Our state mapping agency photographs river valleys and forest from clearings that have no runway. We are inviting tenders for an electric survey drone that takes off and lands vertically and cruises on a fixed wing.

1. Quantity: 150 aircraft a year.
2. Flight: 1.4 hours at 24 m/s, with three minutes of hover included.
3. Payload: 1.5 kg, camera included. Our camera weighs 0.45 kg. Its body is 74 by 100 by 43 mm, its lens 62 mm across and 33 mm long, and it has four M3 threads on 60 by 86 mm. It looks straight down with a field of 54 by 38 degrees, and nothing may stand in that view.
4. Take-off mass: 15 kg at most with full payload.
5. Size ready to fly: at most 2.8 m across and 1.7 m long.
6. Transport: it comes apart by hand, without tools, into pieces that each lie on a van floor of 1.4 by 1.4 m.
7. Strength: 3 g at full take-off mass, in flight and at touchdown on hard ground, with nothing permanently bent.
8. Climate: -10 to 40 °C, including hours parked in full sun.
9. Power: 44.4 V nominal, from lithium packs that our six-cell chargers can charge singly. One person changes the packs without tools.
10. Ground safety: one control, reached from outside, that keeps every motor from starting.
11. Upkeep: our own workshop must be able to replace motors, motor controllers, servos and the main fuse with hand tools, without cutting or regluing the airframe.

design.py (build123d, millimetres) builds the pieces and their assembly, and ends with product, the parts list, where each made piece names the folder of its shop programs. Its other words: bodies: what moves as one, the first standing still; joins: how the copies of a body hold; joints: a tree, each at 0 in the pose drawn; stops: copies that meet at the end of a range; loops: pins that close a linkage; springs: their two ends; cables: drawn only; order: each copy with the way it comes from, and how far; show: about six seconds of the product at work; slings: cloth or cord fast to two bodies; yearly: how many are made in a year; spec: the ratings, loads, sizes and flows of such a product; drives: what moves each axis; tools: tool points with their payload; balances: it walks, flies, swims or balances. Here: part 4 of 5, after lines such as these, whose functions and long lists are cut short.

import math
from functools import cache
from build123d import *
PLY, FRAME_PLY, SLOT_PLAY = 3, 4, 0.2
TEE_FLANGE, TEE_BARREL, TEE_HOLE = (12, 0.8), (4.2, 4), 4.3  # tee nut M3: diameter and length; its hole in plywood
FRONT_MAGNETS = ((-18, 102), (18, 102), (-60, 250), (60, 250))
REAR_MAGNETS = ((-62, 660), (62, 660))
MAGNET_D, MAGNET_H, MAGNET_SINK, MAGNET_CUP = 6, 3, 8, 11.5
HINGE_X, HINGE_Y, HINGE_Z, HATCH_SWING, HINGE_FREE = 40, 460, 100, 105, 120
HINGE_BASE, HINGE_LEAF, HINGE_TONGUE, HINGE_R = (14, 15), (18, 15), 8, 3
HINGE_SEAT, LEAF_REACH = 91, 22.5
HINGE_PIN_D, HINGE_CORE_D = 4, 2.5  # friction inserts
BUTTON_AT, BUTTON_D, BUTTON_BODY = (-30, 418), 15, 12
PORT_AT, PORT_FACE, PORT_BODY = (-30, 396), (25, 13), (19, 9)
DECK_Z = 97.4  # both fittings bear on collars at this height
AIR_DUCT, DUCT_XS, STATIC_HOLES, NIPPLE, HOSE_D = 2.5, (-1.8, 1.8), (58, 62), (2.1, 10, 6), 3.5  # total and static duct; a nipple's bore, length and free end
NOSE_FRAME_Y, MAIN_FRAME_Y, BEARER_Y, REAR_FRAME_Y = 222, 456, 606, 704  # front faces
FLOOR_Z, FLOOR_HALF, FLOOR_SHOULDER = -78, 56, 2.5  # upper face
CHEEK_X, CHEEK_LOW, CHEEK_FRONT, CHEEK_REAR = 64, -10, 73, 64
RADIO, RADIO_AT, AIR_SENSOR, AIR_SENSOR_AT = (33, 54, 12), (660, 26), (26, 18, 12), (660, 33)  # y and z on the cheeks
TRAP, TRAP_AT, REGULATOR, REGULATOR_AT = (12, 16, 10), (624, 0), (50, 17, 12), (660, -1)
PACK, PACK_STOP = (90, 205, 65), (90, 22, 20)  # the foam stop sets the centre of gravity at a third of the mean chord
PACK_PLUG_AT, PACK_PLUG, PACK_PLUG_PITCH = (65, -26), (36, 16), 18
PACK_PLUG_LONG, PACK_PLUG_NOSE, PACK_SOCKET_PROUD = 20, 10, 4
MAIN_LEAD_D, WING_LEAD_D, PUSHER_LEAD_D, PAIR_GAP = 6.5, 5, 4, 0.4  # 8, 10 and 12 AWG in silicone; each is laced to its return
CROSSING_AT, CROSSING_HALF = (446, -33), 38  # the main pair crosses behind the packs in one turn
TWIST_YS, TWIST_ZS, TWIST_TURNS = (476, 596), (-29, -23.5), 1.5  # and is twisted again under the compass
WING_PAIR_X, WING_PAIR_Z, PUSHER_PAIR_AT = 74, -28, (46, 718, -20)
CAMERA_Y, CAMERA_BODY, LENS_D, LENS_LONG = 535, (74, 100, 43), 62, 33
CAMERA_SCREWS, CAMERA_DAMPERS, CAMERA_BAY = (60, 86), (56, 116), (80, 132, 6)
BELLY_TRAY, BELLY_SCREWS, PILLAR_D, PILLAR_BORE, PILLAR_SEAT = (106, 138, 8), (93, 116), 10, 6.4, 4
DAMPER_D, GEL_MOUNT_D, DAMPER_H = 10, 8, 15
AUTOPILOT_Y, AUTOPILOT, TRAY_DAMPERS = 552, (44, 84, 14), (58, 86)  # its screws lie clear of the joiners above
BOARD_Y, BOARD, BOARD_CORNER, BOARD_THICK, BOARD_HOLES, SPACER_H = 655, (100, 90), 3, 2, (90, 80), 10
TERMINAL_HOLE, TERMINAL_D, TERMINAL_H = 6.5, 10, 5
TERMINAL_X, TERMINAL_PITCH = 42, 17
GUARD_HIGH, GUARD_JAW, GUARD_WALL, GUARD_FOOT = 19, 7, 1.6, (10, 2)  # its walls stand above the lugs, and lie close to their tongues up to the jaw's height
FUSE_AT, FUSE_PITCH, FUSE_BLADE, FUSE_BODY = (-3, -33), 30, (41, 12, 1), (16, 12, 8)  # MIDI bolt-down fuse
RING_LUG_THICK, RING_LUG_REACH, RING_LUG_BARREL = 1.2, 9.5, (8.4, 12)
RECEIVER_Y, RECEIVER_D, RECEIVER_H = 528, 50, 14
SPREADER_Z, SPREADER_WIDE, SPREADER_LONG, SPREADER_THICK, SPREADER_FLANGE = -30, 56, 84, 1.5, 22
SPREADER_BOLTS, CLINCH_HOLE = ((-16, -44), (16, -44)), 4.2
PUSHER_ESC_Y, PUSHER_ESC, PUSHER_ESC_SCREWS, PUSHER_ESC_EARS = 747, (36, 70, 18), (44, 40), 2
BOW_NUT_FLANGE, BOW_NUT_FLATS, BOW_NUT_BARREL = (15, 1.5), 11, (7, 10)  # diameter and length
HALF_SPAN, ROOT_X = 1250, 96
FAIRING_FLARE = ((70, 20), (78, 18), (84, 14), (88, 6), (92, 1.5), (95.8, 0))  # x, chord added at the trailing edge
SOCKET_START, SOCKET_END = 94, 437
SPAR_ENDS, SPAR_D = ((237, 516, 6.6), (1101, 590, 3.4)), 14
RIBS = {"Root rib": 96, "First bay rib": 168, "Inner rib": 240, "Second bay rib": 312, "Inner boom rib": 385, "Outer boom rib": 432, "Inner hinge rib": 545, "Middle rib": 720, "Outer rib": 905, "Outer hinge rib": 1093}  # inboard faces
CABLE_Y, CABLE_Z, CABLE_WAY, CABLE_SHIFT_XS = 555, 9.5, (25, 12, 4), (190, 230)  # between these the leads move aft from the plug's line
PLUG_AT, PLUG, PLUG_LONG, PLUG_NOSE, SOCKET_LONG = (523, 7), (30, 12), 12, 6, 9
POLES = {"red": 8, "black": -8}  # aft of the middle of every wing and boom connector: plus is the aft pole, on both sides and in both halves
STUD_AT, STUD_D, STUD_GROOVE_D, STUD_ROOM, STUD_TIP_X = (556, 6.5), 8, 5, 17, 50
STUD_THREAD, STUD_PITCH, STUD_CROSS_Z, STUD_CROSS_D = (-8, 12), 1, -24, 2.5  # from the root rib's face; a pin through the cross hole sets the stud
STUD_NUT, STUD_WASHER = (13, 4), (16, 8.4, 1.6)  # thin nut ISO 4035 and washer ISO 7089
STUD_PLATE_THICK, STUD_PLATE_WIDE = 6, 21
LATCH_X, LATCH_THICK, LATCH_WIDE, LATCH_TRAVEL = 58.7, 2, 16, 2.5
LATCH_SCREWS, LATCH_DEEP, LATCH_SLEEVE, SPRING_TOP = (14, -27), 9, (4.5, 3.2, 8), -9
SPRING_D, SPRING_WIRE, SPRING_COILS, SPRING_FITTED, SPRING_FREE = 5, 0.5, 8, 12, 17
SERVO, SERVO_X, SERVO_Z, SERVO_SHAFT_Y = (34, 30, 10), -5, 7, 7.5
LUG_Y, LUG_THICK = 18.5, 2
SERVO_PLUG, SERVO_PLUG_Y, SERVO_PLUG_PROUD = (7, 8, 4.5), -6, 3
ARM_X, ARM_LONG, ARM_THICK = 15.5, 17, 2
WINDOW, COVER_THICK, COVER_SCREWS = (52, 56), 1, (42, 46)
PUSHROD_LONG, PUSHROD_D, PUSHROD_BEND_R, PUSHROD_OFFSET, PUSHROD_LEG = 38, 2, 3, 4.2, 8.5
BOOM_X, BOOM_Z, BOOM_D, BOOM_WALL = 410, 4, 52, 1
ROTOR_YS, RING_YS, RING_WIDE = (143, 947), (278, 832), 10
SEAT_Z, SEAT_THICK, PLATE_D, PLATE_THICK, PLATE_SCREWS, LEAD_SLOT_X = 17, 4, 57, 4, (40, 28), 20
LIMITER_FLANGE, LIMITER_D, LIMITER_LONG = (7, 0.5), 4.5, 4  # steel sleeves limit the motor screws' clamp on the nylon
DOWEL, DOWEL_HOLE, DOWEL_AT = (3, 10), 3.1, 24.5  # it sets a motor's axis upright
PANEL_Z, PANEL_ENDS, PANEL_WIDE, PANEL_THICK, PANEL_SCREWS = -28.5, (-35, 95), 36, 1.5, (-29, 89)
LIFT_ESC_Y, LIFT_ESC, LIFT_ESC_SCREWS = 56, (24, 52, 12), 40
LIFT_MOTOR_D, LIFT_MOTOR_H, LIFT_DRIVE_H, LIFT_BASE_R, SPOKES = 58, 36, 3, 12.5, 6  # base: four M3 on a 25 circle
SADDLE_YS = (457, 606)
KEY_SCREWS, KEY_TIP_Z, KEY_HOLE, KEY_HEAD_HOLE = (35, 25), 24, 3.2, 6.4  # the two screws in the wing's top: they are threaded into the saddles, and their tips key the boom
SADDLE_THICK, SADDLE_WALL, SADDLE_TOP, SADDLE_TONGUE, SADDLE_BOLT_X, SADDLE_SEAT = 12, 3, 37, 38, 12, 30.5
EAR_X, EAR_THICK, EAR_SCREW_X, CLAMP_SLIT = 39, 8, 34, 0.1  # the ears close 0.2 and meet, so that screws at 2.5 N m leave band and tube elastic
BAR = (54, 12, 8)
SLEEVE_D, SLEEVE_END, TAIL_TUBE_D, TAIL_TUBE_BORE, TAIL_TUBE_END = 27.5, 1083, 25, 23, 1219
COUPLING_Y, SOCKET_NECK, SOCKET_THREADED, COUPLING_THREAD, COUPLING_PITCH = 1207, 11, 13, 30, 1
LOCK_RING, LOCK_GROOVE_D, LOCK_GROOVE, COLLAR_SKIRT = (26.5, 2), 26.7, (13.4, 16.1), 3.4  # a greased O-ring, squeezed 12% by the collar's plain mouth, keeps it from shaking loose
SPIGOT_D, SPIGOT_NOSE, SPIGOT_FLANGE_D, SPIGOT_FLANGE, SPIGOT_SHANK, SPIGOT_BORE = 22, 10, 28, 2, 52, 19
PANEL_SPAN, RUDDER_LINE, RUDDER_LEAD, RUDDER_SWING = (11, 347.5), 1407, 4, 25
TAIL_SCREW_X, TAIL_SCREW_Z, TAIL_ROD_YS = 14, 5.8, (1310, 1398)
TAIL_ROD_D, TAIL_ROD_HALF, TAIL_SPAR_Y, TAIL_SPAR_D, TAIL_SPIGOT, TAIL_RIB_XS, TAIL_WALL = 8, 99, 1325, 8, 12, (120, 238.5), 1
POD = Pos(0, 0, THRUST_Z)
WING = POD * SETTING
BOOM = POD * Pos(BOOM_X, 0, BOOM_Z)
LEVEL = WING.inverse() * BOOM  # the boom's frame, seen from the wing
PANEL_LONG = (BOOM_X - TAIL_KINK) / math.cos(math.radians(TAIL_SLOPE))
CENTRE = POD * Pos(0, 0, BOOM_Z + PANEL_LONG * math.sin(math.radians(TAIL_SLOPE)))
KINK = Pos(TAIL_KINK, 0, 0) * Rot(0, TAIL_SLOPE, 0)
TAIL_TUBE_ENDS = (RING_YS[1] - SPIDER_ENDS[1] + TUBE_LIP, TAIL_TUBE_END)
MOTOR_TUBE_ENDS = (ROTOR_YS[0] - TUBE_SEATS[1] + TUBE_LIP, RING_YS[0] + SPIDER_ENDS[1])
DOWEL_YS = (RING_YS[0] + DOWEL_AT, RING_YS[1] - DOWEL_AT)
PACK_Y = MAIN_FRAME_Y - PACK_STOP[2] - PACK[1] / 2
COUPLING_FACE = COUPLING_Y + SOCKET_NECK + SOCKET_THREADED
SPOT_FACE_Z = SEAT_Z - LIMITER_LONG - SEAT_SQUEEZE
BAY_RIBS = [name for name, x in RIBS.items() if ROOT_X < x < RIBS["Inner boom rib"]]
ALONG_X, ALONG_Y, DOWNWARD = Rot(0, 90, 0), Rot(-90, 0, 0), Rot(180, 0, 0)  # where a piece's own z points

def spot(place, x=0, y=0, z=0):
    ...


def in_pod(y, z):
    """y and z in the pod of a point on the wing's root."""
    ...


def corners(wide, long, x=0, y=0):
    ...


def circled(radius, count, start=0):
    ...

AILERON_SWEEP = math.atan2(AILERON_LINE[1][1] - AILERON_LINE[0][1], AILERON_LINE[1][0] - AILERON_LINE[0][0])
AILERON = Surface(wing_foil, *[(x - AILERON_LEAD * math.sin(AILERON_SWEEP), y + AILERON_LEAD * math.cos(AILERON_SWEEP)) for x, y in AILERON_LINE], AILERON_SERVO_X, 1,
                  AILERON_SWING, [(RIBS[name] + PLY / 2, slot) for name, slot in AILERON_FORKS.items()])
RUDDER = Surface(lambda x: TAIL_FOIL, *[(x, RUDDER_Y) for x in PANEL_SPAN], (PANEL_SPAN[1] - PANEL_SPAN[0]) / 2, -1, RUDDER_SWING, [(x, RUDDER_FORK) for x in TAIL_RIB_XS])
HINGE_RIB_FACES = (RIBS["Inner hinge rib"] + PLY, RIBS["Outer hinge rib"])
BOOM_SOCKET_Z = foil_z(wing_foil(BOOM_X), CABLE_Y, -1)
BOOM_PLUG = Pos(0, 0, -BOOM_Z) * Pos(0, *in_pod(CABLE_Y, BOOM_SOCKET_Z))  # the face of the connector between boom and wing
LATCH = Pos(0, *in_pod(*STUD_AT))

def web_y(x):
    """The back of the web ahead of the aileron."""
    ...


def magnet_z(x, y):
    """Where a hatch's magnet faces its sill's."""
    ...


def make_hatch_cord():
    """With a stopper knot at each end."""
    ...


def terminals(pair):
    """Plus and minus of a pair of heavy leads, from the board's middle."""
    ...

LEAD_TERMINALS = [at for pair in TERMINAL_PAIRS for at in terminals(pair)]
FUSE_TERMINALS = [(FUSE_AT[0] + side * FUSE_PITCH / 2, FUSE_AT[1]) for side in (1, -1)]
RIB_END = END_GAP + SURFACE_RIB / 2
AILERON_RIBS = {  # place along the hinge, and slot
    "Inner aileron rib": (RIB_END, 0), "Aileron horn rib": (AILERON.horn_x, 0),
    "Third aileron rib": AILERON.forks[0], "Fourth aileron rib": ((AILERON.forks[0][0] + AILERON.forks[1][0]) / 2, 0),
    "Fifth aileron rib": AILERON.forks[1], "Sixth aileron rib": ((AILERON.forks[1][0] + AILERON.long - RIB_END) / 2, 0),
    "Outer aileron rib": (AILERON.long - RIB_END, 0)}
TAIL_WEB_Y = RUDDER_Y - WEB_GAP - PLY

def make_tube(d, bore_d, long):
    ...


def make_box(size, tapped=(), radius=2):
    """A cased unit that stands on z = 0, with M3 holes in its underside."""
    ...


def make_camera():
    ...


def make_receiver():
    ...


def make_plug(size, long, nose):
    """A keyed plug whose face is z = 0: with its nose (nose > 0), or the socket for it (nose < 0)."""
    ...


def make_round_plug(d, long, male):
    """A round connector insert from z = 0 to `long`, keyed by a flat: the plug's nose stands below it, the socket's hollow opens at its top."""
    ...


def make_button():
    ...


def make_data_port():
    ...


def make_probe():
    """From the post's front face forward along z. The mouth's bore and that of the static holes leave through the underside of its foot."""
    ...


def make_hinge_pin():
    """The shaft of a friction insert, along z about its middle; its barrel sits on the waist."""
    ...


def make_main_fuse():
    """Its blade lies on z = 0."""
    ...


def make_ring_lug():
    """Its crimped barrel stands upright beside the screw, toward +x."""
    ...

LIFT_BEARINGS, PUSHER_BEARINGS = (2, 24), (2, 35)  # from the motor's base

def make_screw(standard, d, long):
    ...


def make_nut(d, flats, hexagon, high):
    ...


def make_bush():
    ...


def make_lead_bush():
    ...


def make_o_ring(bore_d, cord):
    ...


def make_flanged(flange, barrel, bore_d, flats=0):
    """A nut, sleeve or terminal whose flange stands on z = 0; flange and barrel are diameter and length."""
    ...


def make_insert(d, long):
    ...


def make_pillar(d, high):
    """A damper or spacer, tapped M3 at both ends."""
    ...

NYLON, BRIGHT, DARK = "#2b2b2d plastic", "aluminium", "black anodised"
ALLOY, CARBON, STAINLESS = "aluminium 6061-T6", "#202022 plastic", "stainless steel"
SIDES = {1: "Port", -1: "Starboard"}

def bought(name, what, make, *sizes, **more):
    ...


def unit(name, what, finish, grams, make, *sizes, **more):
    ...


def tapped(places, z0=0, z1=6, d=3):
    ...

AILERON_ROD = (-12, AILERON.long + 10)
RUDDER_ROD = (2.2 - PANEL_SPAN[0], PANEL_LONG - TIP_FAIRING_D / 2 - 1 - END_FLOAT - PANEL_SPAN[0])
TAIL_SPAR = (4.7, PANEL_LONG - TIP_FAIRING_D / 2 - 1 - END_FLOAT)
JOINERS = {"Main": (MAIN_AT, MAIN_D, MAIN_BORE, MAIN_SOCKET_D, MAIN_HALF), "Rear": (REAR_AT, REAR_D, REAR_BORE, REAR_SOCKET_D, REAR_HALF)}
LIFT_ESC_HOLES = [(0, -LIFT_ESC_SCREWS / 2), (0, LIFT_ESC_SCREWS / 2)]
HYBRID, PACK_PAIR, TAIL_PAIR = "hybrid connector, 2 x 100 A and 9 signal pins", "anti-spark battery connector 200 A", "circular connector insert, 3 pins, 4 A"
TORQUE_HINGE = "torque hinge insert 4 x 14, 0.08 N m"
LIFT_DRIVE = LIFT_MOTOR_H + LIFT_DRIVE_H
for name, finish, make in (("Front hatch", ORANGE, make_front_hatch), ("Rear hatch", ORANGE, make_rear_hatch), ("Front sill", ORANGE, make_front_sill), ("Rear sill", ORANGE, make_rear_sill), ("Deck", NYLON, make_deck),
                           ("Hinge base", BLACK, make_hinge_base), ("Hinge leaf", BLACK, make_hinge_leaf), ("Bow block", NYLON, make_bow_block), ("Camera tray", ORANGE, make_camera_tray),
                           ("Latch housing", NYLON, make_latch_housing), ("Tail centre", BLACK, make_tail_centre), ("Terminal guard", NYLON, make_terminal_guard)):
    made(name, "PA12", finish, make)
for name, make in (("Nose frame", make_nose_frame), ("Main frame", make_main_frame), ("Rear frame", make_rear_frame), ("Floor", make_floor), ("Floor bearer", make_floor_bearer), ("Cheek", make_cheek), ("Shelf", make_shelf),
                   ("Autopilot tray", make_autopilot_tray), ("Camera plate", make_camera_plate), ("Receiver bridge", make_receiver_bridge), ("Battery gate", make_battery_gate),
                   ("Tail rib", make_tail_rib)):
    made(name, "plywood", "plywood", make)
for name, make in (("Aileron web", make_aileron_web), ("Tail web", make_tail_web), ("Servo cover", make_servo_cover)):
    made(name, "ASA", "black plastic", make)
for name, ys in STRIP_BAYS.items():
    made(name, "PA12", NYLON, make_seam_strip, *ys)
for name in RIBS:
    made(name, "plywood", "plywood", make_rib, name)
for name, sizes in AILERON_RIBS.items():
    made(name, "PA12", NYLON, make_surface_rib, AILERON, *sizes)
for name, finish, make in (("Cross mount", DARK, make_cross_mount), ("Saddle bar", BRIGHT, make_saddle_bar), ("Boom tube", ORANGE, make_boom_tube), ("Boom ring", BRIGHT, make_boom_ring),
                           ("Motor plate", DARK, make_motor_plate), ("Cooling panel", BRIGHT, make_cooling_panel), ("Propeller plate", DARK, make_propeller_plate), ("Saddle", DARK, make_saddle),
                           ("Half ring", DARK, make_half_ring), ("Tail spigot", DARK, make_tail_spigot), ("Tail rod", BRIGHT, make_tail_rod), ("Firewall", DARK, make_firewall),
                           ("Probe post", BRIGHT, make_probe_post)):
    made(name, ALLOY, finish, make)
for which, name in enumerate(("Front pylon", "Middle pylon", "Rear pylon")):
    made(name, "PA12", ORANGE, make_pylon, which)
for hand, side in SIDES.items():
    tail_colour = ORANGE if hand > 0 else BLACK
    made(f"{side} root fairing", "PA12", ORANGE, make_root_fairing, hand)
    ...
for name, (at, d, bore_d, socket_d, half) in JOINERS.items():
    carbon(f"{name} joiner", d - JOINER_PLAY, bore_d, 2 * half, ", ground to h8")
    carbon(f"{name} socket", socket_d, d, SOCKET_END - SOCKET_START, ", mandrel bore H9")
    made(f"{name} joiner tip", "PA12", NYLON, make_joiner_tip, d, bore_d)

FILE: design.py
unit("Battery socket", PACK_PAIR, "black plastic", 18, make_plug, PACK_PLUG, PACK_PLUG_LONG, -PACK_PLUG_NOSE)
unit("Battery plug", PACK_PAIR, "black plastic", 18, make_plug, PACK_PLUG, PACK_PLUG_LONG, PACK_PLUG_NOSE)
unit("Power terminal", "solder-in brass screw terminal M5, 200 A", "brass", 3, make_flanged, (TERMINAL_D, TERMINAL_H), (TERMINAL_HOLE - 0.1, 3), 5, material="brass", threads=tapped([(0, 0)], TERMINAL_H, -3, 5))
unit("Main fuse", "MIDI bolt-down fuse 200 A, 70 V", "#6a3d9a plastic", 7, make_main_fuse)
unit("Ring lug", "right-angle crimp lug M5, 4 to 10 mm2", "tin", 2.5, make_ring_lug, material="copper")
unit("Wing socket", HYBRID, "black plastic", 10, make_plug, PLUG, SOCKET_LONG, -PLUG_NOSE)
unit("Wing plug", HYBRID, "black plastic", 11, make_plug, PLUG, PLUG_LONG, PLUG_NOSE)
unit("Tail lead socket", TAIL_PAIR, "black plastic", 3, make_round_plug, TAIL_TUBE_BORE - 0.1, 8, False)
unit("Tail lead plug", TAIL_PAIR, "black plastic", 3, make_round_plug, SPIGOT_BORE - 0.1, 10, True)
unit("Autopilot", "autopilot with inertial sensors and barometer, 5 V 3 W", "#d9d9d6 plastic", 50, make_box, AUTOPILOT, (), 4)
unit("Satellite receiver", "GNSS receiver with compass, 5 V 1 W", "#e6e6e2 plastic", 36, make_receiver)
unit("Radio", "telemetry and command radio with antenna, 5 V 4 W", "#3d6f4a paint", 35, make_box, RADIO)
unit("Servo regulator", "dual servo regulator, 100 V in, 2 x 7.4 V 5 A out", "#1f4f8f paint", 28, make_box, REGULATOR)
unit("Airspeed sensor", "differential pressure airspeed sensor, 5 V 0.2 W", "#44474c plastic", 10, make_box, AIR_SENSOR)
unit("Pitot probe", "pitot-static probe 7 x 93", BRIGHT, 16, make_probe)
unit("Hose nipple", "stainless tube 2.45 x 2.1 x 10", STAINLESS, 0.1, make_tube, AIR_DUCT - 0.05, *NIPPLE[:2])
unit("Water trap", "in-line water trap for pitot hose, with drain plug", "white plastic", 2, make_box, TRAP)
unit("Camera", "mapping camera 61 MP with 35 mm lens, 12 V 6 W", "#242426 plastic", 450, make_camera, threads=tapped(corners(*CAMERA_SCREWS)))
unit("Safety button", "sealed push switch 12 mm, 5 V", "black plastic", 6, make_button)
unit("Data port", "sealed USB panel socket, 5 V", "black plastic", 6, make_data_port)
unit("Damper", "vibration damper 10 x 15, M3 at both ends", "black rubber", 3, make_pillar, DAMPER_D, DAMPER_H, threads=tapped([(0, 0)], 0, 4.5) + tapped([(0, 0)], DAMPER_H, DAMPER_H - 4.5))
unit("Gel mount", "silicone gel mount 8 x 15, 0.5 N/mm, M3 at both ends", "#3f7fc4 rubber", 1.5, make_pillar, GEL_MOUNT_D, DAMPER_H,  # four bring the autopilot's tray to 27 Hz; the rotors turn at 100
     threads=tapped([(0, 0)], 0, 4.5) + tapped([(0, 0)], DAMPER_H, DAMPER_H - 4.5))
unit("Board spacer", "aluminium spacer 6 x 10, M3 at both ends", BRIGHT, 0.6, make_pillar, 6, SPACER_H, threads=tapped([(0, 0)], 0, 4.5) + tapped([(0, 0)], SPACER_H, SPACER_H - 4.5))
unit("Cable bush", "rubber cable bush 14 x 12", "black rubber", 0.4, make_bush, material="rubber")
unit("Lead bush", "oval rubber cable bush 12 x 6", "black rubber", 0.2, make_lead_bush, material="rubber")
unit("Hatch cord", "braided polyester cord 2", "black fabric", 1, make_hatch_cord, material="fabric")
unit("Tee nut", "tee nut M3, flange 12, barrel 4.2 x 4", STAINLESS, 0.9, make_flanged, TEE_FLANGE, TEE_BARREL, 3, threads=tapped([(0, 0)], -TEE_BARREL[1], TEE_FLANGE[1]))
unit("Bow nut", "flanged sleeve nut M5, flange 15 with flats, barrel 7 x 10", STAINLESS, 3, make_flanged, BOW_NUT_FLANGE, BOW_NUT_BARREL, 5, BOW_NUT_FLATS,
     threads=tapped([(0, 0)], -BOW_NUT_BARREL[1], BOW_NUT_FLANGE[1], 5))
unit("Compression limiter", "flanged stainless sleeve 4.5 x 3.2 x 4, flange 7", STAINLESS, 0.4, make_flanged, LIMITER_FLANGE, (LIMITER_D, LIMITER_LONG), 3.2)
unit("Hinge pin", TORQUE_HINGE, STAINLESS, 0.8, make_hinge_pin)
unit("Hinge barrel", TORQUE_HINGE, STAINLESS, 0.5, make_tube, HINGE_PIN_D, HINGE_CORE_D + 0.02, HINGE_TONGUE)
unit("Latch sleeve", "stainless spacer sleeve 4.5 x 3.2 x 8", STAINLESS, 0.5, make_tube, *LATCH_SLEEVE)
unit("Rod keeper", "push-on retaining washer 2", STAINLESS, 0.1, make_tube, 6, PUSHROD_D - 0.08, 1)
bought("Magnet", f"MAGNET {MAGNET_D}x{MAGNET_H}", make_tube, MAGNET_D, 0, MAGNET_H)
bought("Pod dowel", f"ISO2338 {DOWEL[0]}x{DOWEL[1]}", make_tube, DOWEL[0], 0, DOWEL[1], finish=STAINLESS)
bought("Clinch nut", "CLINCH M3", make_flanged, (6.3, 1.5), (CLINCH_HOLE, 0.9), 3)
bought("Collar ring", f"ORING {LOCK_RING[0]}x{LOCK_RING[1]}", make_o_ring, *LOCK_RING)
bought("Thin nut M8", f"ISO4035 M{STUD_D}x{STUD_PITCH}", make_nut, STUD_D, *STUD_NUT, STUD_NUT[1], finish=STAINLESS)
bought("Washer M3", "ISO7089 M3", make_tube, 7, 3.2, 0.5, finish=STAINLESS)
bought("Washer M8", f"ISO7089 M{STUD_D}", make_tube, *STUD_WASHER, finish=STAINLESS)
bought("Insert M3", "INSERT M3x6", make_insert, 3, 6)
for kind, standard, sizes in (("Cap screw M", "ISO4762", ((3, 8), (3, 16), (4, 14), (4, 16))), ("Button screw M", "ISO7380", ((2.5, 10), (3, 6), (4, 8), (5, 8), (5, 16))),
                              ("Tapping screw ", "TAPPING", ((2.2, 6.5), (2.2, 9.5)))):
    for d, long in sizes:
        bought(f"{kind}{d}x{long}", f"{standard} {'M' * (standard != 'TAPPING')}{d}x{long}", make_screw, standard, d, long, finish=STAINLESS)
bought("Propeller screw", "ISO7380 M3x16", make_screw, "ISO7380", 3, 16, finish="blackened steel")
for long in KEY_SCREWS:
    bought(f"Boom screw M3x{long}", f"ISO4762 M3x{long}", make_screw, "ISO4762", 3, long, finish="blackened steel")


# ================================================================ layout and order of assembly
PLACES, BODIES, JOINS, ORDER = {}, {"airframe": []}, [], []
JOINTS, DRIVES, LOOPS, STOPS, SPRINGS, CABLES = [], [], [], [], [], []
UP, DOWN, AFT, AHEAD, OUT, IN = (0, 0, 1), (0, 0, -1), (0, 1, 0), (0, -1, 0), (1, 0, 0), (-1, 0, 0)
ACROSS = Location(Plane.XZ)  # for pieces drawn with x across and y up; their z points ahead
FORE_AFT = Location(Plane.YZ)  # for pieces drawn with x aft and y up; their z points to port


def opposite(place, even="x"):
    """The mirror image of a place, for a piece that is mirrored, or symmetric, along its own axis `even`."""
    plane = Plane(place)
    origin, x, z = (Vector(-v.X, v.Y, v.Z) for v in (plane.origin, plane.x_dir, plane.z_dir))
    return Location(Plane(origin, x_dir=-x if even == "x" else x, z_dir=-z if even == "z" else z))


class Stage:
    """A sub-assembly, laid out for port in its own frame: it records places, joins and steps."""

    def __init__(self, name, frame, hand=1, body="airframe", steps=None):
        self.name, self.frame, self.hand, self.body = name, frame, hand, body
        self.steps = [] if steps is None else steps

    def within(self, frame=Location(), hand=None, body=None):
        return Stage(self.name, self.frame * frame, hand or self.hand, body or self.body, self.steps)

    def point(self, at):
        p = spot(self.frame, *at)
        return [round(v, 3) for v in (self.hand * p.X, p.Y, p.Z)]

    def way(self, along):
        v = (spot(self.frame, *along) - spot(self.frame)).normalized()
        return [round(c, 6) for c in (self.hand * v.X, v.Y, v.Z)]

    def axis(self, along):
        """A hinge's axis, so that both sides move alike."""
        return [self.hand * c for c in self.way(along)]

    def lay(self, piece, place=Location(), even="x", body=None, **joins):
        PLACES.setdefault(piece, []).append(self.frame * place if self.hand > 0 else opposite(self.frame * place, even))
        copy = f"{piece}-{len(PLACES[piece])}"
        BODIES.setdefault(body or self.body, []).append(copy)
        JOINS.extend([copy, other, how] for how, others in joins.items() for other in others)
        return copy

    def step(self, copies, way=None, travel=None, **more):
        self.steps.append({"put": copies, **({"from": self.way(way), "travel": travel} if way else {}), **more})
        return copies

    def put(self, piece, place=Location(), way=None, travel=None, even="x", body=None, **joins):
        return self.step([self.lay(piece, place, even, body, **joins)], way, travel)[0]

    def each(self, piece, places, way, travel, even="x", **joins):
        return self.step([self.lay(piece, place, even, **joins) for place in places], way, travel)

    def screws(self, piece, places, travel=60, **joins):
        """Each comes from the side of its head."""
        return self.each(piece, places, tuple(Plane(places[0]).z_dir), travel, **joins)

    def take(self, stage, way=None, travel=None, **more):
        ORDER.append({"group": stage.name, "steps": stage.steps})
        self.step(["@" + stage.name], way, travel, **more)

    def hinge(self, name, moves, at, along, on="airframe", **more):
        JOINTS.append({"name": name, "type": "hinge", "on": on, "moves": moves, "at": self.point(at), "axis": self.axis(along), **more})

    def lead(self, d, colour, *route):
        """A cable through the corners of its route, each rounded to a little over three diameters."""
        route, radius = [Vector(p) for p in route], 3.2 * d
        marks = [(route[0], route[1] - route[0])]
        for a, b, c in zip(route, route[1:], route[2:]):
            u, v = (b - a).normalized(), (c - b).normalized()
            back = radius * math.tan(math.radians(u.get_angle(v)) / 2)
            marks += [(b - u * back, u), (b + v * back, v)]
        marks.append((route[-1], route[-1] - route[-2]))
        marks = [m for m, after in zip(marks, marks[1:] + [None]) if not after or (after[0] - m[0]).length > 0.5]
        CABLES.append({"d": d, "finish": f"{colour} rubber", "through": [["airframe", self.point(p), self.way(w)] for p, w in marks]})


def at_each(places, z, turn=Location()):
    return [Pos(*at, z) * turn for at in places]


def build_surface(stage, surface, name, skins, ribs, horn):
    """Ribs bonded between two skins, and the horn under the lower one; skins are (piece, place) for the lower and the upper."""
    build = Stage(f"{name} build", stage.frame * surface.frame, stage.hand, name)
    lower = build.put(*skins[0])
    inside = build.step([build.lay(piece, place, "z", glue=[lower]) for piece, place in ribs], UP, 30)
    build.put(*skins[1], UP, 30, glue=[lower, *inside])
    build.put(horn, Pos(surface.horn_x, 0, 0), DOWN, 30, glue=[lower])
    return build


def fit_servo(stage, surface, name):
    """Servo and cover from below, pushrod from the side: arm, rod and horn form a parallelogram."""
    hinge, bay, side = stage.within(surface.frame), stage.within(surface.frame * surface.bay), surface.arm_side
    turned_over = Rot(0, 180, 0) if side < 0 else Location()
    shaft = Pos(spot(surface.bay, side * ARM_X, SERVO_SHAFT_Y, SERVO_Z)) * Rot(surface.lean, 0, 0)
    eye = shaft * Pos(0, 0, -ARM_LONG)
    case = bay.lay("Servo case", Pos(0, 0, SERVO_Z) * turned_over, "z")
    arm = hinge.lay("Servo arm", shaft * Rot(0, 0, 90 - 90 * side), "y", f"{name} arm")
    plug = bay.lay("Servo plug", Pos(0, 0, SERVO_Z) * turned_over, "z")
    bay.step([case, arm, plug], DOWN, 40)
    bay.screws("Tapping screw 2.2x6.5", at_each([(side * SERVO_X, y) for y in (-LUG_Y, LUG_Y)], SERVO_Z - LUG_THICK / 2, DOWNWARD), 40)
    bay.put("Servo cover", Rot(0, 0, 90 - 90 * side), DOWN, 40, "y")
    bay.screws("Tapping screw 2.2x6.5", at_each(corners(*COVER_SCREWS), 0, DOWNWARD), 40)
    rod = hinge.put("Pushrod", eye * turned_over, (side, 0, 0), 8, "z", f"{name} rod")
    keepers = [eye * Pos(-side * (ARM_THICK / 2 + 0.65) - 0.5, y, 0) * ALONG_X for y in (0, PUSHROD_LONG)]
    hinge.within(body=f"{name} rod").each("Rod keeper", keepers, (-side, 0, 0), 8, press=[rod])
    hinge.hinge(name, name, (surface.horn_x, 0, 0), OUT, range=[-surface.swing, surface.swing])
    hinge.hinge(f"{name} servo", f"{name} arm", shaft.position, OUT)
    hinge.hinge(f"{name} pushrod", f"{name} rod", eye.position, OUT, on=f"{name} arm")
    LOOPS.append({"between": [f"{name} rod", name], "at": hinge.point(spot(eye, 0, PUSHROD_LONG)), "axis": hinge.axis(OUT)})
    DRIVES.append({"joint": name, "by": [case, arm], "rated": 0.5, "peak": 1.0, "speed": 400, "brake": False})


def servo_inlet(surface):
    """Where the lead enters a servo's plug."""
    return spot(surface.frame * surface.bay, surface.arm_side * (SERVO_X - SERVO[0] / 2 - SERVO_PLUG_PROUD), SERVO_PLUG_Y, SERVO_Z)


def lay_motor(stage, kind, place, bearings, body):
    stator, rotor = stage.lay(f"{kind} stator", place), stage.lay(f"{kind} rotor", place, body=body)
    return [stator, rotor, *(stage.lay(f"{kind} bearing", place * Pos(0, 0, z)) for z in bearings)]


def rotor_name(hand, rear):
    return f"{SIDES[hand].lower()} {'rear' if rear else 'front'} rotor"


def motor_frame(rear):
    return Pos(0, ROTOR_YS[rear], 0) * Rot(0, 0, 180 * rear)


def build_boom(hand):
    side, motor_z = SIDES[hand].lower(), SEAT_Z + PLATE_THICK
    boom = Stage(f"{side} boom", BOOM, hand)
    tube = boom.put("Boom tube")
    pylons = boom.step([boom.lay(name, glue=[tube]) for name in ("Front pylon", "Middle pylon", "Rear pylon")], UP, 50)
    plug_face = BOOM_PLUG * Pos(0, 0, -0.1)
    boom.put("Wing plug", plug_face * Rot(0, 0, -90), UP, 40, "y", glue=[pylons[1]])
    for rear in (0, 1):
        name, frame = rotor_name(hand, rear), motor_frame(rear)
        end = boom.within(frame)
        nacelle = Stage(f"{name} pod", end.frame, hand)
        shell = nacelle.put("Rear motor pod" if rear else "Front motor pod")
        nacelle.screws("Insert M3", at_each([(0, y) for y in PANEL_SCREWS], PANEL_Z, DOWNWARD), 30, press=[shell])
        nacelle.put("Boom ring", Pos(0, abs(RING_YS[rear] - ROTOR_YS[rear]), 0) * Rot(90, 0, 0), AFT, 60, glue=[shell, tube])
        piece, ends = ("Tail tube", TAIL_TUBE_ENDS) if rear else ("Motor tube", MOTOR_TUBE_ENDS)
        spine = nacelle.within(frame.inverse()).put(piece, Pos(0, ends[0], 0) * ALONG_Y, AFT, 300, glue=[shell])
        end.take(nacelle, AHEAD, 40)
        boom.put("Pod dowel", Pos(0, DOWEL_YS[rear], -BOOM_D / 2), DOWN, 20, glue=[tube, shell])

        drive = Stage(f"{name} drive", end.frame, hand)
        motor = drive.step(lay_motor(drive, "Lift", Pos(0, 0, motor_z), LIFT_BEARINGS, name))
        plate = drive.put("Motor plate", Pos(0, 0, SEAT_Z), DOWN, 20)
        drive.put("Lead bush", Pos(LEAD_SLOT_X, 0, SEAT_Z), DOWN, 20, glue=[plate])
        drive.screws("Cap screw M3x8", at_each(circled(LIFT_BASE_R, 4, 45), SEAT_Z, DOWNWARD), 20)
        end.take(drive, UP, 40)
        end.screws("Compression limiter", at_each(corners(*PLATE_SCREWS), SPOT_FACE_Z, DOWNWARD), 70)
        end.screws("Cap screw M3x8", at_each(corners(*PLATE_SCREWS), SPOT_FACE_Z - LIMITER_FLANGE[1], DOWNWARD), 70)
        end.hinge(name, name, (0, 0, motor_z + LIFT_DRIVE), UP)
        DRIVES.append({"joint": name, "by": motor[:2], "rated": 0.8, "peak": 1.5, "speed": 48000, "brake": False})

        panel = Stage(f"{name} controller", end.frame, hand)
        panel.put("Cooling panel", Pos(0, 0, PANEL_Z - PANEL_THICK))
        panel.put("Lift controller", Pos(0, LIFT_ESC_Y, PANEL_Z), UP, 20)
        panel.screws("Button screw M3x6", at_each([(x, LIFT_ESC_Y + y) for x, y in LIFT_ESC_HOLES], PANEL_Z - PANEL_THICK, DOWNWARD), 20)
        end.take(panel, DOWN, 40)
        end.screws("Button screw M3x6", at_each([(0, y) for y in PANEL_SCREWS], PANEL_Z - PANEL_THICK, DOWNWARD), 20)

        # Three phases round the carbon tube to the motor
        wire_z, way = PANEL_Z + 6, 1 if rear else -1
        for x, colour in ((-3.4, "yellow"), (0, "blue"), (3.4, "green")):
            end.lead(3, colour, (x, LIFT_ESC_Y - LIFT_ESC[1] / 2, wire_z), (x, x, wire_z), (LEAD_SLOT_X, x, -10), (LEAD_SLOT_X, x, motor_z))
        # Both controllers take plus from the plug's aft pole and minus from its forward one; with the signal, these pass between the spider's spokes
        for colour, d, x, y, low_x in (("red", 3, -2.6, POLES["red"] + 1.6 * way, -8.5), ("white", 2, 0, 3 * way, 5), ("black", 3, 2.6, POLES["black"] + 1.6 * way, 8.5)):
            pole, along = spot(plug_face, x, y, -PLUG_LONG), lambda reach: ROTOR_YS[rear] - way * reach
            boom.lead(d, colour, pole, (x, pole.Y, 6), (low_x, along(300), 6), (low_x, along(220), -18), (low_x, along(LIFT_ESC_Y + LIFT_ESC[1] / 2), -18))
    boom.put("Tail lead socket", Pos(0, TAIL_TUBE_END - 8, 0) * ALONG_Y, AFT, 20, glue=[spine])
    boom.put("Tail socket", Pos(0, COUPLING_Y, 0) * ALONG_Y, AFT, 30, glue=[spine])
    boom.put("Collar ring", Pos(0, COUPLING_Y + sum(LOCK_GROOVE) / 2, 0) * ALONG_Y, AFT, 30)
    top = spot(plug_face, 0, 0, -PLUG_LONG)
    boom.lead(2.5, "orange", top, (0, top.Y, 0), (0, TAIL_TUBE_END - 8, 0))
    return boom, tube


def rib_place(name):
    return Pos(RIBS[name] + PLY / 2, 0, 0) * FORE_AFT


def build_ladder(hand):
    """The four outer ribs on the aileron's web."""
    ladder, along = Stage(f"{SIDES[hand].lower()} rib ladder", WING, hand), AILERON.plane.x_dir
    web_place = Pos(HINGE_RIB_FACES[0], web_y(HINGE_RIB_FACES[0]), 0) * Rot(0, 0, math.degrees(AILERON_SWEEP)) * Pos(0, -PLY / 2, 0) * ACROSS
    web = ladder.put("Aileron web", web_place, even="z")
    ways = {"Inner hinge rib": -along, "Middle rib": AHEAD, "Outer rib": AHEAD, "Outer hinge rib": along}
    return ladder, web, {name: ladder.put(name, rib_place(name), way, 30, "z", glue=[web]) for name, way in ways.items()}

def build_wing_frame(hand):
    """Sockets and spar are bonded only at the boom; the other ribs slide on them."""
    side, low = SIDES[hand], SIDES[hand].lower()
    frame = Stage(f"{low} wing frame", WING, hand)
    sockets = frame.step([frame.lay(f"{name} socket", Pos(SOCKET_START, *sizes[0]) * ALONG_X) for name, sizes in JOINERS.items()])
    slide_on = lambda name, **joins: frame.put(name, rib_place(name), OUT, SOCKET_END + 20 - RIBS[name], "z", **joins)
    on_stud = lambda x: Pos(ROOT_X + x, *STUD_AT) * ALONG_X
    root = slide_on("Root rib")
    frame.put("Stud plate", Pos(ROOT_X + PLY + STUD_PLATE_THICK / 2, *STUD_AT) * FORE_AFT, OUT, SOCKET_END - ROOT_X, "z", glue=[root])
    bay, at_boom = [slide_on(name) for name in BAY_RIBS], [slide_on("Inner boom rib", glue=sockets)]
    at_boom.append(frame.put(f"{side} boom block", Location(), OUT, 70, glue=sockets + at_boom))
    at_boom.append(slide_on("Outer boom rib", glue=sockets + at_boom[1:]))
    stud = Stage(f"{low} wing stud", WING, hand)
    stud.put("Wing stud", on_stud(0))
    stud.put("Thin nut M8", on_stud(-STUD_WASHER[2] - STUD_NUT[1]), OUT, 25)
    stud.put("Washer M8", on_stud(-STUD_WASHER[2]), OUT, 25)
    frame.take(stud, IN, 30)
    frame.put("Wing plug", Pos(ROOT_X, *PLUG_AT) * FORE_AFT * Rot(0, 180, 0), IN, 30, "y", glue=[root])
    frame.within(LEVEL).each("Saddle bar", [Pos(0, y, SADDLE_TOP + BAR[2] / 2) for y in SADDLE_YS], OUT, 80, glue=at_boom)
    along_spar = Vector(SPAR_ENDS[1]) - Vector(SPAR_ENDS[0])
    frame.put("Wing spar", Location(Plane(SPAR_ENDS[0], z_dir=along_spar)), along_spar, 230, glue=at_boom)
    ladder, web, outer = build_ladder(hand)
    frame.take(ladder, along_spar, 580)
    return frame, [root, *bay, *at_boom, web, *outer.values()], at_boom[1], outer["Inner hinge rib"]


def build_wing(hand):
    side, low = SIDES[hand], SIDES[hand].lower()
    frame, inside, boom_block, hinge_rib = build_wing_frame(hand)
    wing = Stage(f"{low} wing", WING, hand)
    bay, under = wing.within(AILERON.frame * AILERON.bay), wing.within(LEVEL)
    lower = wing.put(f"{side} lower skin")
    bay.put(f"{side} servo frame", Location(), UP, 40, glue=[lower])
    wing.take(frame, UP, 60)
    JOINS.extend([copy, lower, "glue"] for copy in inside)
    under.put("Wing socket", BOOM_PLUG * Rot(0, 0, -90) * Rot(0, 180, 0), DOWN, 30, "y", glue=[boom_block])
    cores = wing.step([wing.lay(f"{side} {which} core", glue=[lower]) for which in ("nose", "rear", "outer")], UP, 60)
    skins = [(f"{SIDES[-hand]} aileron skin", Rot(0, 180, 0)), (f"{side} aileron skin", Location())]
    aileron = build_surface(wing, AILERON, f"{low} aileron", skins, [(name, Pos(x, 0, 0)) for name, (x, slot) in AILERON_RIBS.items()], "Aileron horn")
    hinge = wing.within(AILERON.frame)
    hinge.take(aileron, AFT, 80)
    hinge.put("Aileron rod", Pos(AILERON_ROD[0], 0, 0) * ALONG_X, OUT, 640, glue=[hinge_rib])
    tip = wing.put(f"{side} wing tip", Location(), UP, 40, glue=[lower])
    wing.put(f"{side} upper skin", Location(), UP, 60, glue=[lower, tip, *inside, *cores])
    fit_servo(wing, AILERON, f"{low} aileron")

    saddles = under.each("Saddle", [Pos(0, y, 0) * ACROSS for y in SADDLE_YS], DOWN, 50)
    under.screws("Cap screw M4x14", [Pos(x, y, SADDLE_SEAT) * DOWNWARD for y in SADDLE_YS for x in (-SADDLE_BOLT_X, SADDLE_BOLT_X)])
    boom, tube = build_boom(hand)
    under.take(boom, DOWN, 120)
    for y, long in zip(SADDLE_YS, KEY_SCREWS):
        under.screws(f"Boom screw M3x{long}", [Pos(0, y, KEY_TIP_Z + long)])
    rings = under.each("Half ring", [Pos(0, y, 0) * Rot(0, 180, 0) * ACROSS for y in SADDLE_YS], DOWN, 50)
    under.screws("Cap screw M4x16", [Pos(x, y, -CLAMP_SLIT - EAR_THICK) * DOWNWARD for y in SADDLE_YS for x in (-EAR_SCREW_X, EAR_SCREW_X)])
    JOINS.extend([copy, tube, "clamp"] for copy in saddles + rings)

    socket_back, (plug_y, plug_z), inlet = BOOM_SOCKET_Z + SOCKET_LONG, PLUG_AT, servo_inlet(AILERON)
    for colour, dy in {**POLES, "white": 0}.items():
        wing.lead(WING_LEAD_D if dy else 3.5, colour, *[(x, plug_y + dy, plug_z) for x in (ROOT_X + PLUG_LONG, CABLE_SHIFT_XS[0])],
                  *[(x, CABLE_Y + dy, CABLE_Z) for x in (CABLE_SHIFT_XS[1], BOOM_X - 10)], (BOOM_X - 2, CABLE_Y + dy, socket_back))
    wing.lead(2.5, "orange", (BOOM_X + 3, CABLE_Y + 4, socket_back), (BOOM_X + 3, CABLE_Y + 4, 9), (445, CABLE_Y + 4, 6.5), (560, 574, 6), inlet - AILERON.plane.x_dir * 20, inlet)
    return wing


def build_tail_panel(hand):
    side, low = SIDES[hand], SIDES[hand].lower()
    panel = Stage(f"{low} tail panel", CENTRE * KINK, hand)
    hinge, bay, middle = panel.within(RUDDER.frame), panel.within(RUDDER.frame * RUDDER.bay), sum(PANEL_SPAN) / 2
    elbow = panel.put(f"{side} tail elbow", KINK.inverse())
    spar = panel.put("Tail spar", Pos(TAIL_SPAR[0], TAIL_SPAR_Y, 0) * ALONG_X, OUT, 40, glue=[elbow])
    ribs = [panel.put("Tail rib", Pos(x, 0, 0) * FORE_AFT, OUT, 380 - x, "z") for x in TAIL_RIB_XS]
    web = panel.put("Tail web", Pos(middle, TAIL_WEB_Y + PLY / 2, 0) * ACROSS, AFT, 30, glue=[elbow, *ribs])

    end_to_end = Pos(RUDDER.long, 0, 0) * Rot(0, 180, 0)
    mirrored = lambda place: place if hand > 0 else place * Pos(RUDDER.long, 0, 0)
    skins = [(f"{side} ruddervator skin", mirrored(place)) for place in (end_to_end, Location())]
    inside = [("Ruddervator rib", Pos(x, 0, 0)) for x in (RIB_END, RUDDER.horn_x, RUDDER.long - RIB_END)] + [("Ruddervator fork", Pos(x, 0, 0)) for x, slot in RUDDER.forks]
    hinge.take(build_surface(panel, RUDDER, f"{low} ruddervator", skins, inside, "Ruddervator horn"), AFT, 70)
    hinge.put("Ruddervator rod", Pos(RUDDER_ROD[0], 0, 0) * ALONG_X, OUT, 370, glue=[elbow])

    foot = Stage(f"{low} tail foot", BOOM, hand)
    flange = Pos(0, COUPLING_FACE, 0) * ALONG_Y
    spigot = foot.put("Tail spigot", flange)
    foot.put("Tail lead plug", flange * Pos(0, 0, -SPIGOT_NOSE - 2), AHEAD, 20, glue=[spigot])
    foot.put("Tail collar", flange * Pos(0, 0, SPIGOT_FLANGE), AFT, 80)
    fairing = Stage(foot.name, panel.frame, hand, steps=foot.steps).put(f"{side} tail fairing", Location(), AFT, 40, glue=[spigot, web])
    panel.take(foot, OUT, 50)

    skin_place = Location() if hand > 0 else Pos(2 * middle, 0, 0)
    belly = Stage(f"{low} tail belly", panel.frame, hand)
    lower = belly.put(f"{side} lower tail skin", skin_place, glue=[elbow, fairing, web, *ribs])
    belly.within(RUDDER.frame * RUDDER.bay).put("Tail servo frame", Location(), UP, 30, glue=[lower])
    strip = belly.put("Tail nose strip", skin_place, UP, 30, glue=[lower])
    panel.take(belly, DOWN, 50)
    panel.put(f"{side} upper tail skin", skin_place, UP, 50, glue=[lower, strip, elbow, fairing, web, *ribs])
    fit_servo(panel, RUDDER, f"{low} ruddervator")
    inlet = servo_inlet(RUDDER)
    panel.lead(2.5, "orange", (PANEL_LONG, COUPLING_FACE - 2, 0), (PANEL_LONG, inlet.Y, 0), inlet)
    return panel, elbow


def build_tail():
    tail = Stage("tail", CENTRE)
    panel, elbow = build_tail_panel(1)
    tail.take(panel)
    tail.each("Tail rod", [Pos(0, y, 0) for y in TAIL_ROD_YS], IN, 40, glue=[elbow])
    half = Stage("starboard tail half", CENTRE)
    panel, elbow = build_tail_panel(-1)
    half.take(panel)
    half.put("Tail centre", Location(), OUT, 30, glue=[elbow])
    tail.take(half, IN, 200)
    tail.screws("Button screw M2.5x10", at_each([(TAIL_SCREW_X, y) for y in TAIL_ROD_YS], TAIL_SCREW_Z), 30)
    return tail


def on_dampers(stage, piece, places, z, thick):
    """Four dampers, screwed from below onto a plate whose upper face is at z."""
    stage.each(piece, at_each(places, z), UP, 30)
    stage.screws("Button screw M3x6", at_each(places, z - thick, DOWNWARD), 30)


def build_camera_mount():
    mount, dampers, plate_z = Stage("camera mount", POD), corners(*CAMERA_DAMPERS, y=CAMERA_Y), FLOOR_Z + DAMPER_H
    mount.put("Camera tray")
    on_dampers(mount, "Damper", dampers, FLOOR_Z, PLY)
    camera = Stage("camera on its plate", POD)
    camera.put("Camera", Pos(0, CAMERA_Y, plate_z + PLY))
    camera.put("Camera plate", Pos(0, CAMERA_Y, plate_z), DOWN, 50)
    camera.screws("Button screw M3x6", at_each(corners(*CAMERA_SCREWS, y=CAMERA_Y), plate_z, DOWNWARD), 50)
    mount.take(camera, UP, 60)
    mount.screws("Button screw M3x6", at_each(dampers, plate_z + PLY), 70)
    return mount


def pack_plug_place(side):
    """The face of a pack's connector. The port one has its plus uppermost, the starboard one its minus."""
    return Pos(side * PACK_PLUG_AT[0], NOSE_FRAME_Y - PACK_SOCKET_PROUD, PACK_PLUG_AT[1]) * ACROSS * Rot(0, 0, 90 * side)


def build_cheek(hand, deck):
    side = SIDES[hand].lower()
    wall = Stage(f"{side} cheek", POD, hand)
    cheek = wall.put("Cheek", Pos(CHEEK_X + PLY / 2, 0, 0) * FORE_AFT * Pos(0, 0, -hand * PLY / 2), even="z", glue=[deck])
    for piece, at, turn in (("Airspeed sensor", AIR_SENSOR_AT, 0), ("Water trap", TRAP_AT, 0)) if hand > 0 else (("Radio", RADIO_AT, 90), ("Servo regulator", REGULATOR_AT, 0)):
        wall.put(piece, Pos(CHEEK_X, *at) * FORE_AFT * Rot(0, 180, turn), IN, 30, glue=[cheek])
    latch, name, middle = wall.within(LATCH), f"{side} latch", LATCH_X + LATCH_THICK / 2
    at_screws = lambda x: [Pos(x, 0, z) * Rot(0, -90, 0) for z in LATCH_SCREWS]
    latch.screws("Tee nut", [Pos(CHEEK_X + PLY, 0, z) * ALONG_X for z in LATCH_SCREWS], 20, glue=[cheek])
    latch.put("Latch housing", Location(), IN, 30, "y")
    spring = latch.put("Latch spring", Pos(middle, 0, SPRING_TOP - SPRING_FITTED), UP, 60)
    plate = latch.put("Latch plate", Pos(middle, 0, 0) * FORE_AFT, UP, 50, body=name)
    sleeves = latch.screws("Latch sleeve", at_screws(CHEEK_X - LATCH_DEEP + LATCH_SLEEVE[2]), 30)
    latch.screws("Washer M3", at_screws(CHEEK_X - LATCH_DEEP), 30)
    latch.screws("Cap screw M3x16", at_screws(CHEEK_X - LATCH_DEEP - 0.5), 30)
    JOINTS.append({"name": name, "type": "slide", "on": "airframe", "moves": name, "at": latch.point((middle, 0, 0)), "axis": [0, 0, -1], "range": [0, LATCH_TRAVEL]})
    SPRINGS.append({"copy": spring, "from": ["airframe", latch.point((middle, 0, SPRING_TOP - SPRING_FITTED))], "to": [name, latch.point((middle, 0, SPRING_TOP))]})
    STOPS.extend([{"joint": name, "at": 0, "between": [plate, f"Wing stud-{len(PLACES['Cheek'])}"]}, {"joint": name, "at": LATCH_TRAVEL, "between": [plate, sleeves[0]]}])
    return wall, cheek


def build_chassis():
    chassis = Stage("chassis", POD)
    floor = chassis.put("Floor", Pos(0, 0, FLOOR_Z - PLY))
    slide_on = lambda name, y, way, travel, *others: chassis.put(name, Pos(0, y + FRAME_PLY, 0) * ACROSS, way, travel, glue=[floor, *others])
    main, nose = slide_on("Main frame", MAIN_FRAME_Y, AFT, 270), slide_on("Nose frame", NOSE_FRAME_Y, AHEAD, 20)
    chassis.put("Battery stop", Pos(0, MAIN_FRAME_Y, FLOOR_Z + PACK[2]) * ACROSS, AHEAD, 20, glue=[main])
    chassis.each("Battery socket", [pack_plug_place(side) for side in SIDES], AHEAD, 40, glue=[nose])
    chassis.screws("Tee nut", at_each(corners(*BELLY_SCREWS, y=CAMERA_Y), FLOOR_Z), 30, glue=[floor])
    posts = corners(*BOARD_HOLES, y=BOARD_Y)
    chassis.each("Board spacer", at_each(posts, FLOOR_Z), UP, 170)
    chassis.screws("Button screw M3x6", at_each(posts, FLOOR_Z - PLY, DOWNWARD), 30)

    shelf, tray_z = Stage("avionics shelf", POD), CHEEK_LOW + DAMPER_H
    deck = shelf.put("Shelf", Pos(0, 0, CHEEK_LOW - PLY), glue=[main])
    on_dampers(shelf, "Gel mount", corners(*TRAY_DAMPERS, y=AUTOPILOT_Y), CHEEK_LOW, PLY)
    tray = shelf.put("Autopilot tray", Pos(0, AUTOPILOT_Y, tray_z), UP, 30)
    shelf.screws("Button screw M3x6", at_each(corners(*TRAY_DAMPERS, y=AUTOPILOT_Y), tray_z + PLY), 30)
    shelf.put("Autopilot", Pos(0, AUTOPILOT_Y, tray_z + PLY), UP, 30, glue=[tray])
    cheeks = []
    for hand in SIDES:
        wall, cheek = build_cheek(hand, deck)
        shelf.take(wall, UP, 110)
        cheeks.append(cheek)
    bridge = shelf.put("Receiver bridge", Pos(0, RECEIVER_Y, CHEEK_FRONT - PLY), UP, 30, glue=cheeks)
    shelf.put("Satellite receiver", Pos(0, RECEIVER_Y, CHEEK_FRONT), UP, 30, glue=[bridge])
    chassis.take(shelf, path=[[0, 10, 0], [0, 0, 110]])
    JOINS.extend([cheek, main, "glue"] for cheek in cheeks)
    rear = slide_on("Rear frame", REAR_FRAME_Y, AFT, 20, *cheeks)
    chassis.screws("Tee nut", [Pos(x, REAR_FRAME_Y, z) * ACROSS for x, z in SPREADER_BOLTS], 12, glue=[rear])

    spreader, back = Stage("spreader with its nuts", POD), REAR_FRAME_Y + FRAME_PLY
    angle = spreader.put("Heat spreader", Pos(0, back, SPREADER_Z))
    spreader.screws("Clinch nut", at_each(corners(*PUSHER_ESC_SCREWS, y=PUSHER_ESC_Y), SPREADER_Z - SPREADER_THICK, DOWNWARD), 40, press=[angle])
    chassis.take(spreader, AFT, 30)
    chassis.screws("Cap screw M3x8", [Pos(x, back + SPREADER_THICK, z) * ALONG_Y for x, z in SPREADER_BOLTS], 120)
    return chassis, floor, [main, rear, nose], cheeks


BOARD_TOP = FLOOR_Z + SPACER_H + BOARD_THICK


def fit_power(craft):
    """Board, guards, fuse, leads and the pusher's controller go in through the rear hatch of the closed pod, and come out that way."""
    board, seat = Stage("board with its terminals", POD * Pos(0, BOARD_Y, 0)), BOARD_TOP + TERMINAL_H
    bare = board.put("Distribution board", Pos(0, 0, BOARD_TOP - BOARD_THICK))
    board.screws("Power terminal", at_each(LEAD_TERMINALS + FUSE_TERMINALS, BOARD_TOP), 20, solder=[bare])
    bay = craft.within(Pos(0, BOARD_Y, 0))
    bay.take(board, UP, 180)
    past_cheek = lambda x: [[0, 0, GUARD_HIGH + 1], [-x / 2, 0, 0], [0, 0, 160]]
    for side in SIDES:
        bay.step([bay.lay("Terminal guard", Pos(0, 0, BOARD_TOP) * Rot(0, 0, 90 - 90 * side))], path=past_cheek(side * TERMINAL_X))
    bay.screws("Cap screw M3x8", at_each(corners(*BOARD_HOLES), BOARD_TOP + GUARD_FOOT[1]), 180)
    bay.put("Main fuse", Pos(*FUSE_AT, seat), UP, 180)
    bay.screws("Button screw M5x8", at_each(FUSE_TERMINALS, seat + FUSE_BLADE[2]), 180)
    for x, y in LEAD_TERMINALS:
        bay.step([bay.lay("Ring lug", Pos(x, y, seat) * Rot(0, 0, 180 * (x < 0)))], path=past_cheek(x))
    bay.screws("Button screw M5x8", at_each(LEAD_TERMINALS, seat + RING_LUG_THICK), 180)
    craft.step([craft.lay("Pusher controller", Pos(0, PUSHER_ESC_Y, SPREADER_Z))], path=[[0, 0, 5], [0, -25, 0], [0, 0, 130]])
    craft.screws("Button screw M3x6", at_each(corners(*PUSHER_ESC_SCREWS, y=PUSHER_ESC_Y), SPREADER_Z + PUSHER_ESC_EARS), 130)


def build_top(lower, frames):
    top = Stage("pod top", POD)
    shell = top.put("Upper shell", glue=[lower, *frames])
    sills = top.step([top.lay(name, glue=[shell]) for name in ("Front sill", "Rear sill", "Deck")], DOWN, 120)
    for sill, magnets in zip(sills, (FRONT_MAGNETS, REAR_MAGNETS)):
        top.each("Magnet", [Pos(x, y, magnet_z(x, y) - MAGNET_H) for x, y in magnets], UP, 60, glue=[sill])
    top.put("Safety button", Pos(*BUTTON_AT, DECK_Z), UP, 40, glue=sills[2:])
    top.put("Data port", Pos(*PORT_AT, DECK_Z), UP, 40, glue=sills[2:])
    top.each("Hinge base", [Pos(x, HINGE_Y, HINGE_Z) for x in (HINGE_X, -HINGE_X)], UP, 30)
    top.screws("Tapping screw 2.2x6.5", at_each([(x, HINGE_Y) for x in (HINGE_X, -HINGE_X)], HINGE_SEAT - 2, DOWNWARD), 110)
    return top, shell


def twisted(d, start, end, turns, toward):
    """The corners of both leads of a twisted pair; the first begins on the side that toward points to."""
    start, way, steps = Vector(start), Vector(end) - Vector(start), round(6 * turns)
    across = way.normalized().cross(Vector(toward))
    beside = [Vector(toward) * a + across * b for a, b in circled((d + PAIR_GAP) / 2 / math.cos(math.pi / 6), 6)]
    return [[start + way * (k / steps) + beside[k % 6] * side for k in range(steps + 1)] for side in (1, -1)]


def down_to(terminal, z):
    """From the level z into the barrel of a terminal's lug."""
    x, y = terminal[0] + math.copysign(RING_LUG_REACH, terminal[0]), BOARD_Y + terminal[1]
    return [(x, y, z), (x, y, BOARD_TOP + TERMINAL_H + RING_LUG_BARREL[1])]


def wire_power():
    """Every heavy lead lies against its return where it passes the compass, so that no loop of current lies under it."""
    harness, (x, level), face = Stage("harness", POD), PACK_PLUG_AT, NOSE_FRAME_Y - PACK_SOCKET_PROUD
    upper, lower, pack_front = level + PACK_PLUG_PITCH / 2, level - PACK_PLUG_PITCH / 2, PACK_Y - PACK[1] / 2
    for hand in SIDES:
        half, pack_z = harness.within(hand=hand), FLOOR_Z + PACK[2] * (1.5 if hand > 0 else 0.5)
        for z, colour in zip((upper, lower), ("red", "black")[::hand]):
            half.lead(MAIN_LEAD_D, colour, (20, pack_front, pack_z + z - level), (20, 175, pack_z + z - level), (x, 175, z), (x, face - PACK_PLUG_LONG, z))

    # Minus leaves the starboard socket beside the series link and crosses with it; plus leaves the port one above the link, and meets minus at the main frame
    (y, z), step, back, at = CROSSING_AT, (MAIN_LEAD_D + PAIR_GAP) / 2, face + PACK_PLUG_LONG, terminals("battery")
    plus, minus = twisted(MAIN_LEAD_D, *zip((x, TERMINAL_X + RING_LUG_REACH), TWIST_YS, TWIST_ZS), TWIST_TURNS, UP)
    link, beside = twisted(MAIN_LEAD_D, (-CROSSING_HALF, y, z), (CROSSING_HALF, y, z), 1, AHEAD)
    laced = back + 70
    harness.lead(MAIN_LEAD_D, "blue", (-x, back, lower), (step - x, laced, z), (step - x, link[0].Y, z), *link, (x, link[-1].Y, z), (x, laced, z), (x, back, lower))
    harness.lead(MAIN_LEAD_D, "black", (-x, back, upper), (-x - step, laced, z + 2 * step), (-x - step, laced + 30, z), (-x - step, beside[0].Y, z), *beside, (x, beside[-1].Y, z),
                 *minus, *down_to(at[1], minus[-1].Z))
    harness.lead(MAIN_LEAD_D, "red", (x, back, upper), (x, laced, plus[0].Z), *plus, *down_to(at[0], plus[-1].Z))

    (plug_y, plug_z), step = in_pod(*PLUG_AT), (WING_LEAD_D + PAIR_GAP) / 2
    for hand, side in SIDES.items():
        for (colour, dy), at in zip(POLES.items(), terminals(f"{side.lower()} wing")):
            x, close = hand * WING_PAIR_X, math.copysign(step, dy)
            y, z = plug_y + close, WING_PAIR_Z + close
            harness.lead(WING_LEAD_D, colour, (hand * (FAIRING_FLARE[-1][0] - SOCKET_LONG), plug_y + dy, plug_z), (x, plug_y + dy, plug_z - 7), (x, y, plug_z - 25),
                         (x, y, z), (x, BOARD_Y + at[1] - 30, z), *down_to(at, z))
    x, y, level = PUSHER_PAIR_AT
    for colour, at, way in zip(POLES, terminals("pusher"), (1, -1)):
        z = level + way * (PUSHER_LEAD_D + PAIR_GAP) / 2
        harness.lead(PUSHER_LEAD_D, colour, (-PUSHER_ESC[0] / 2, y, z), (-x, y, z), *down_to(at, z))
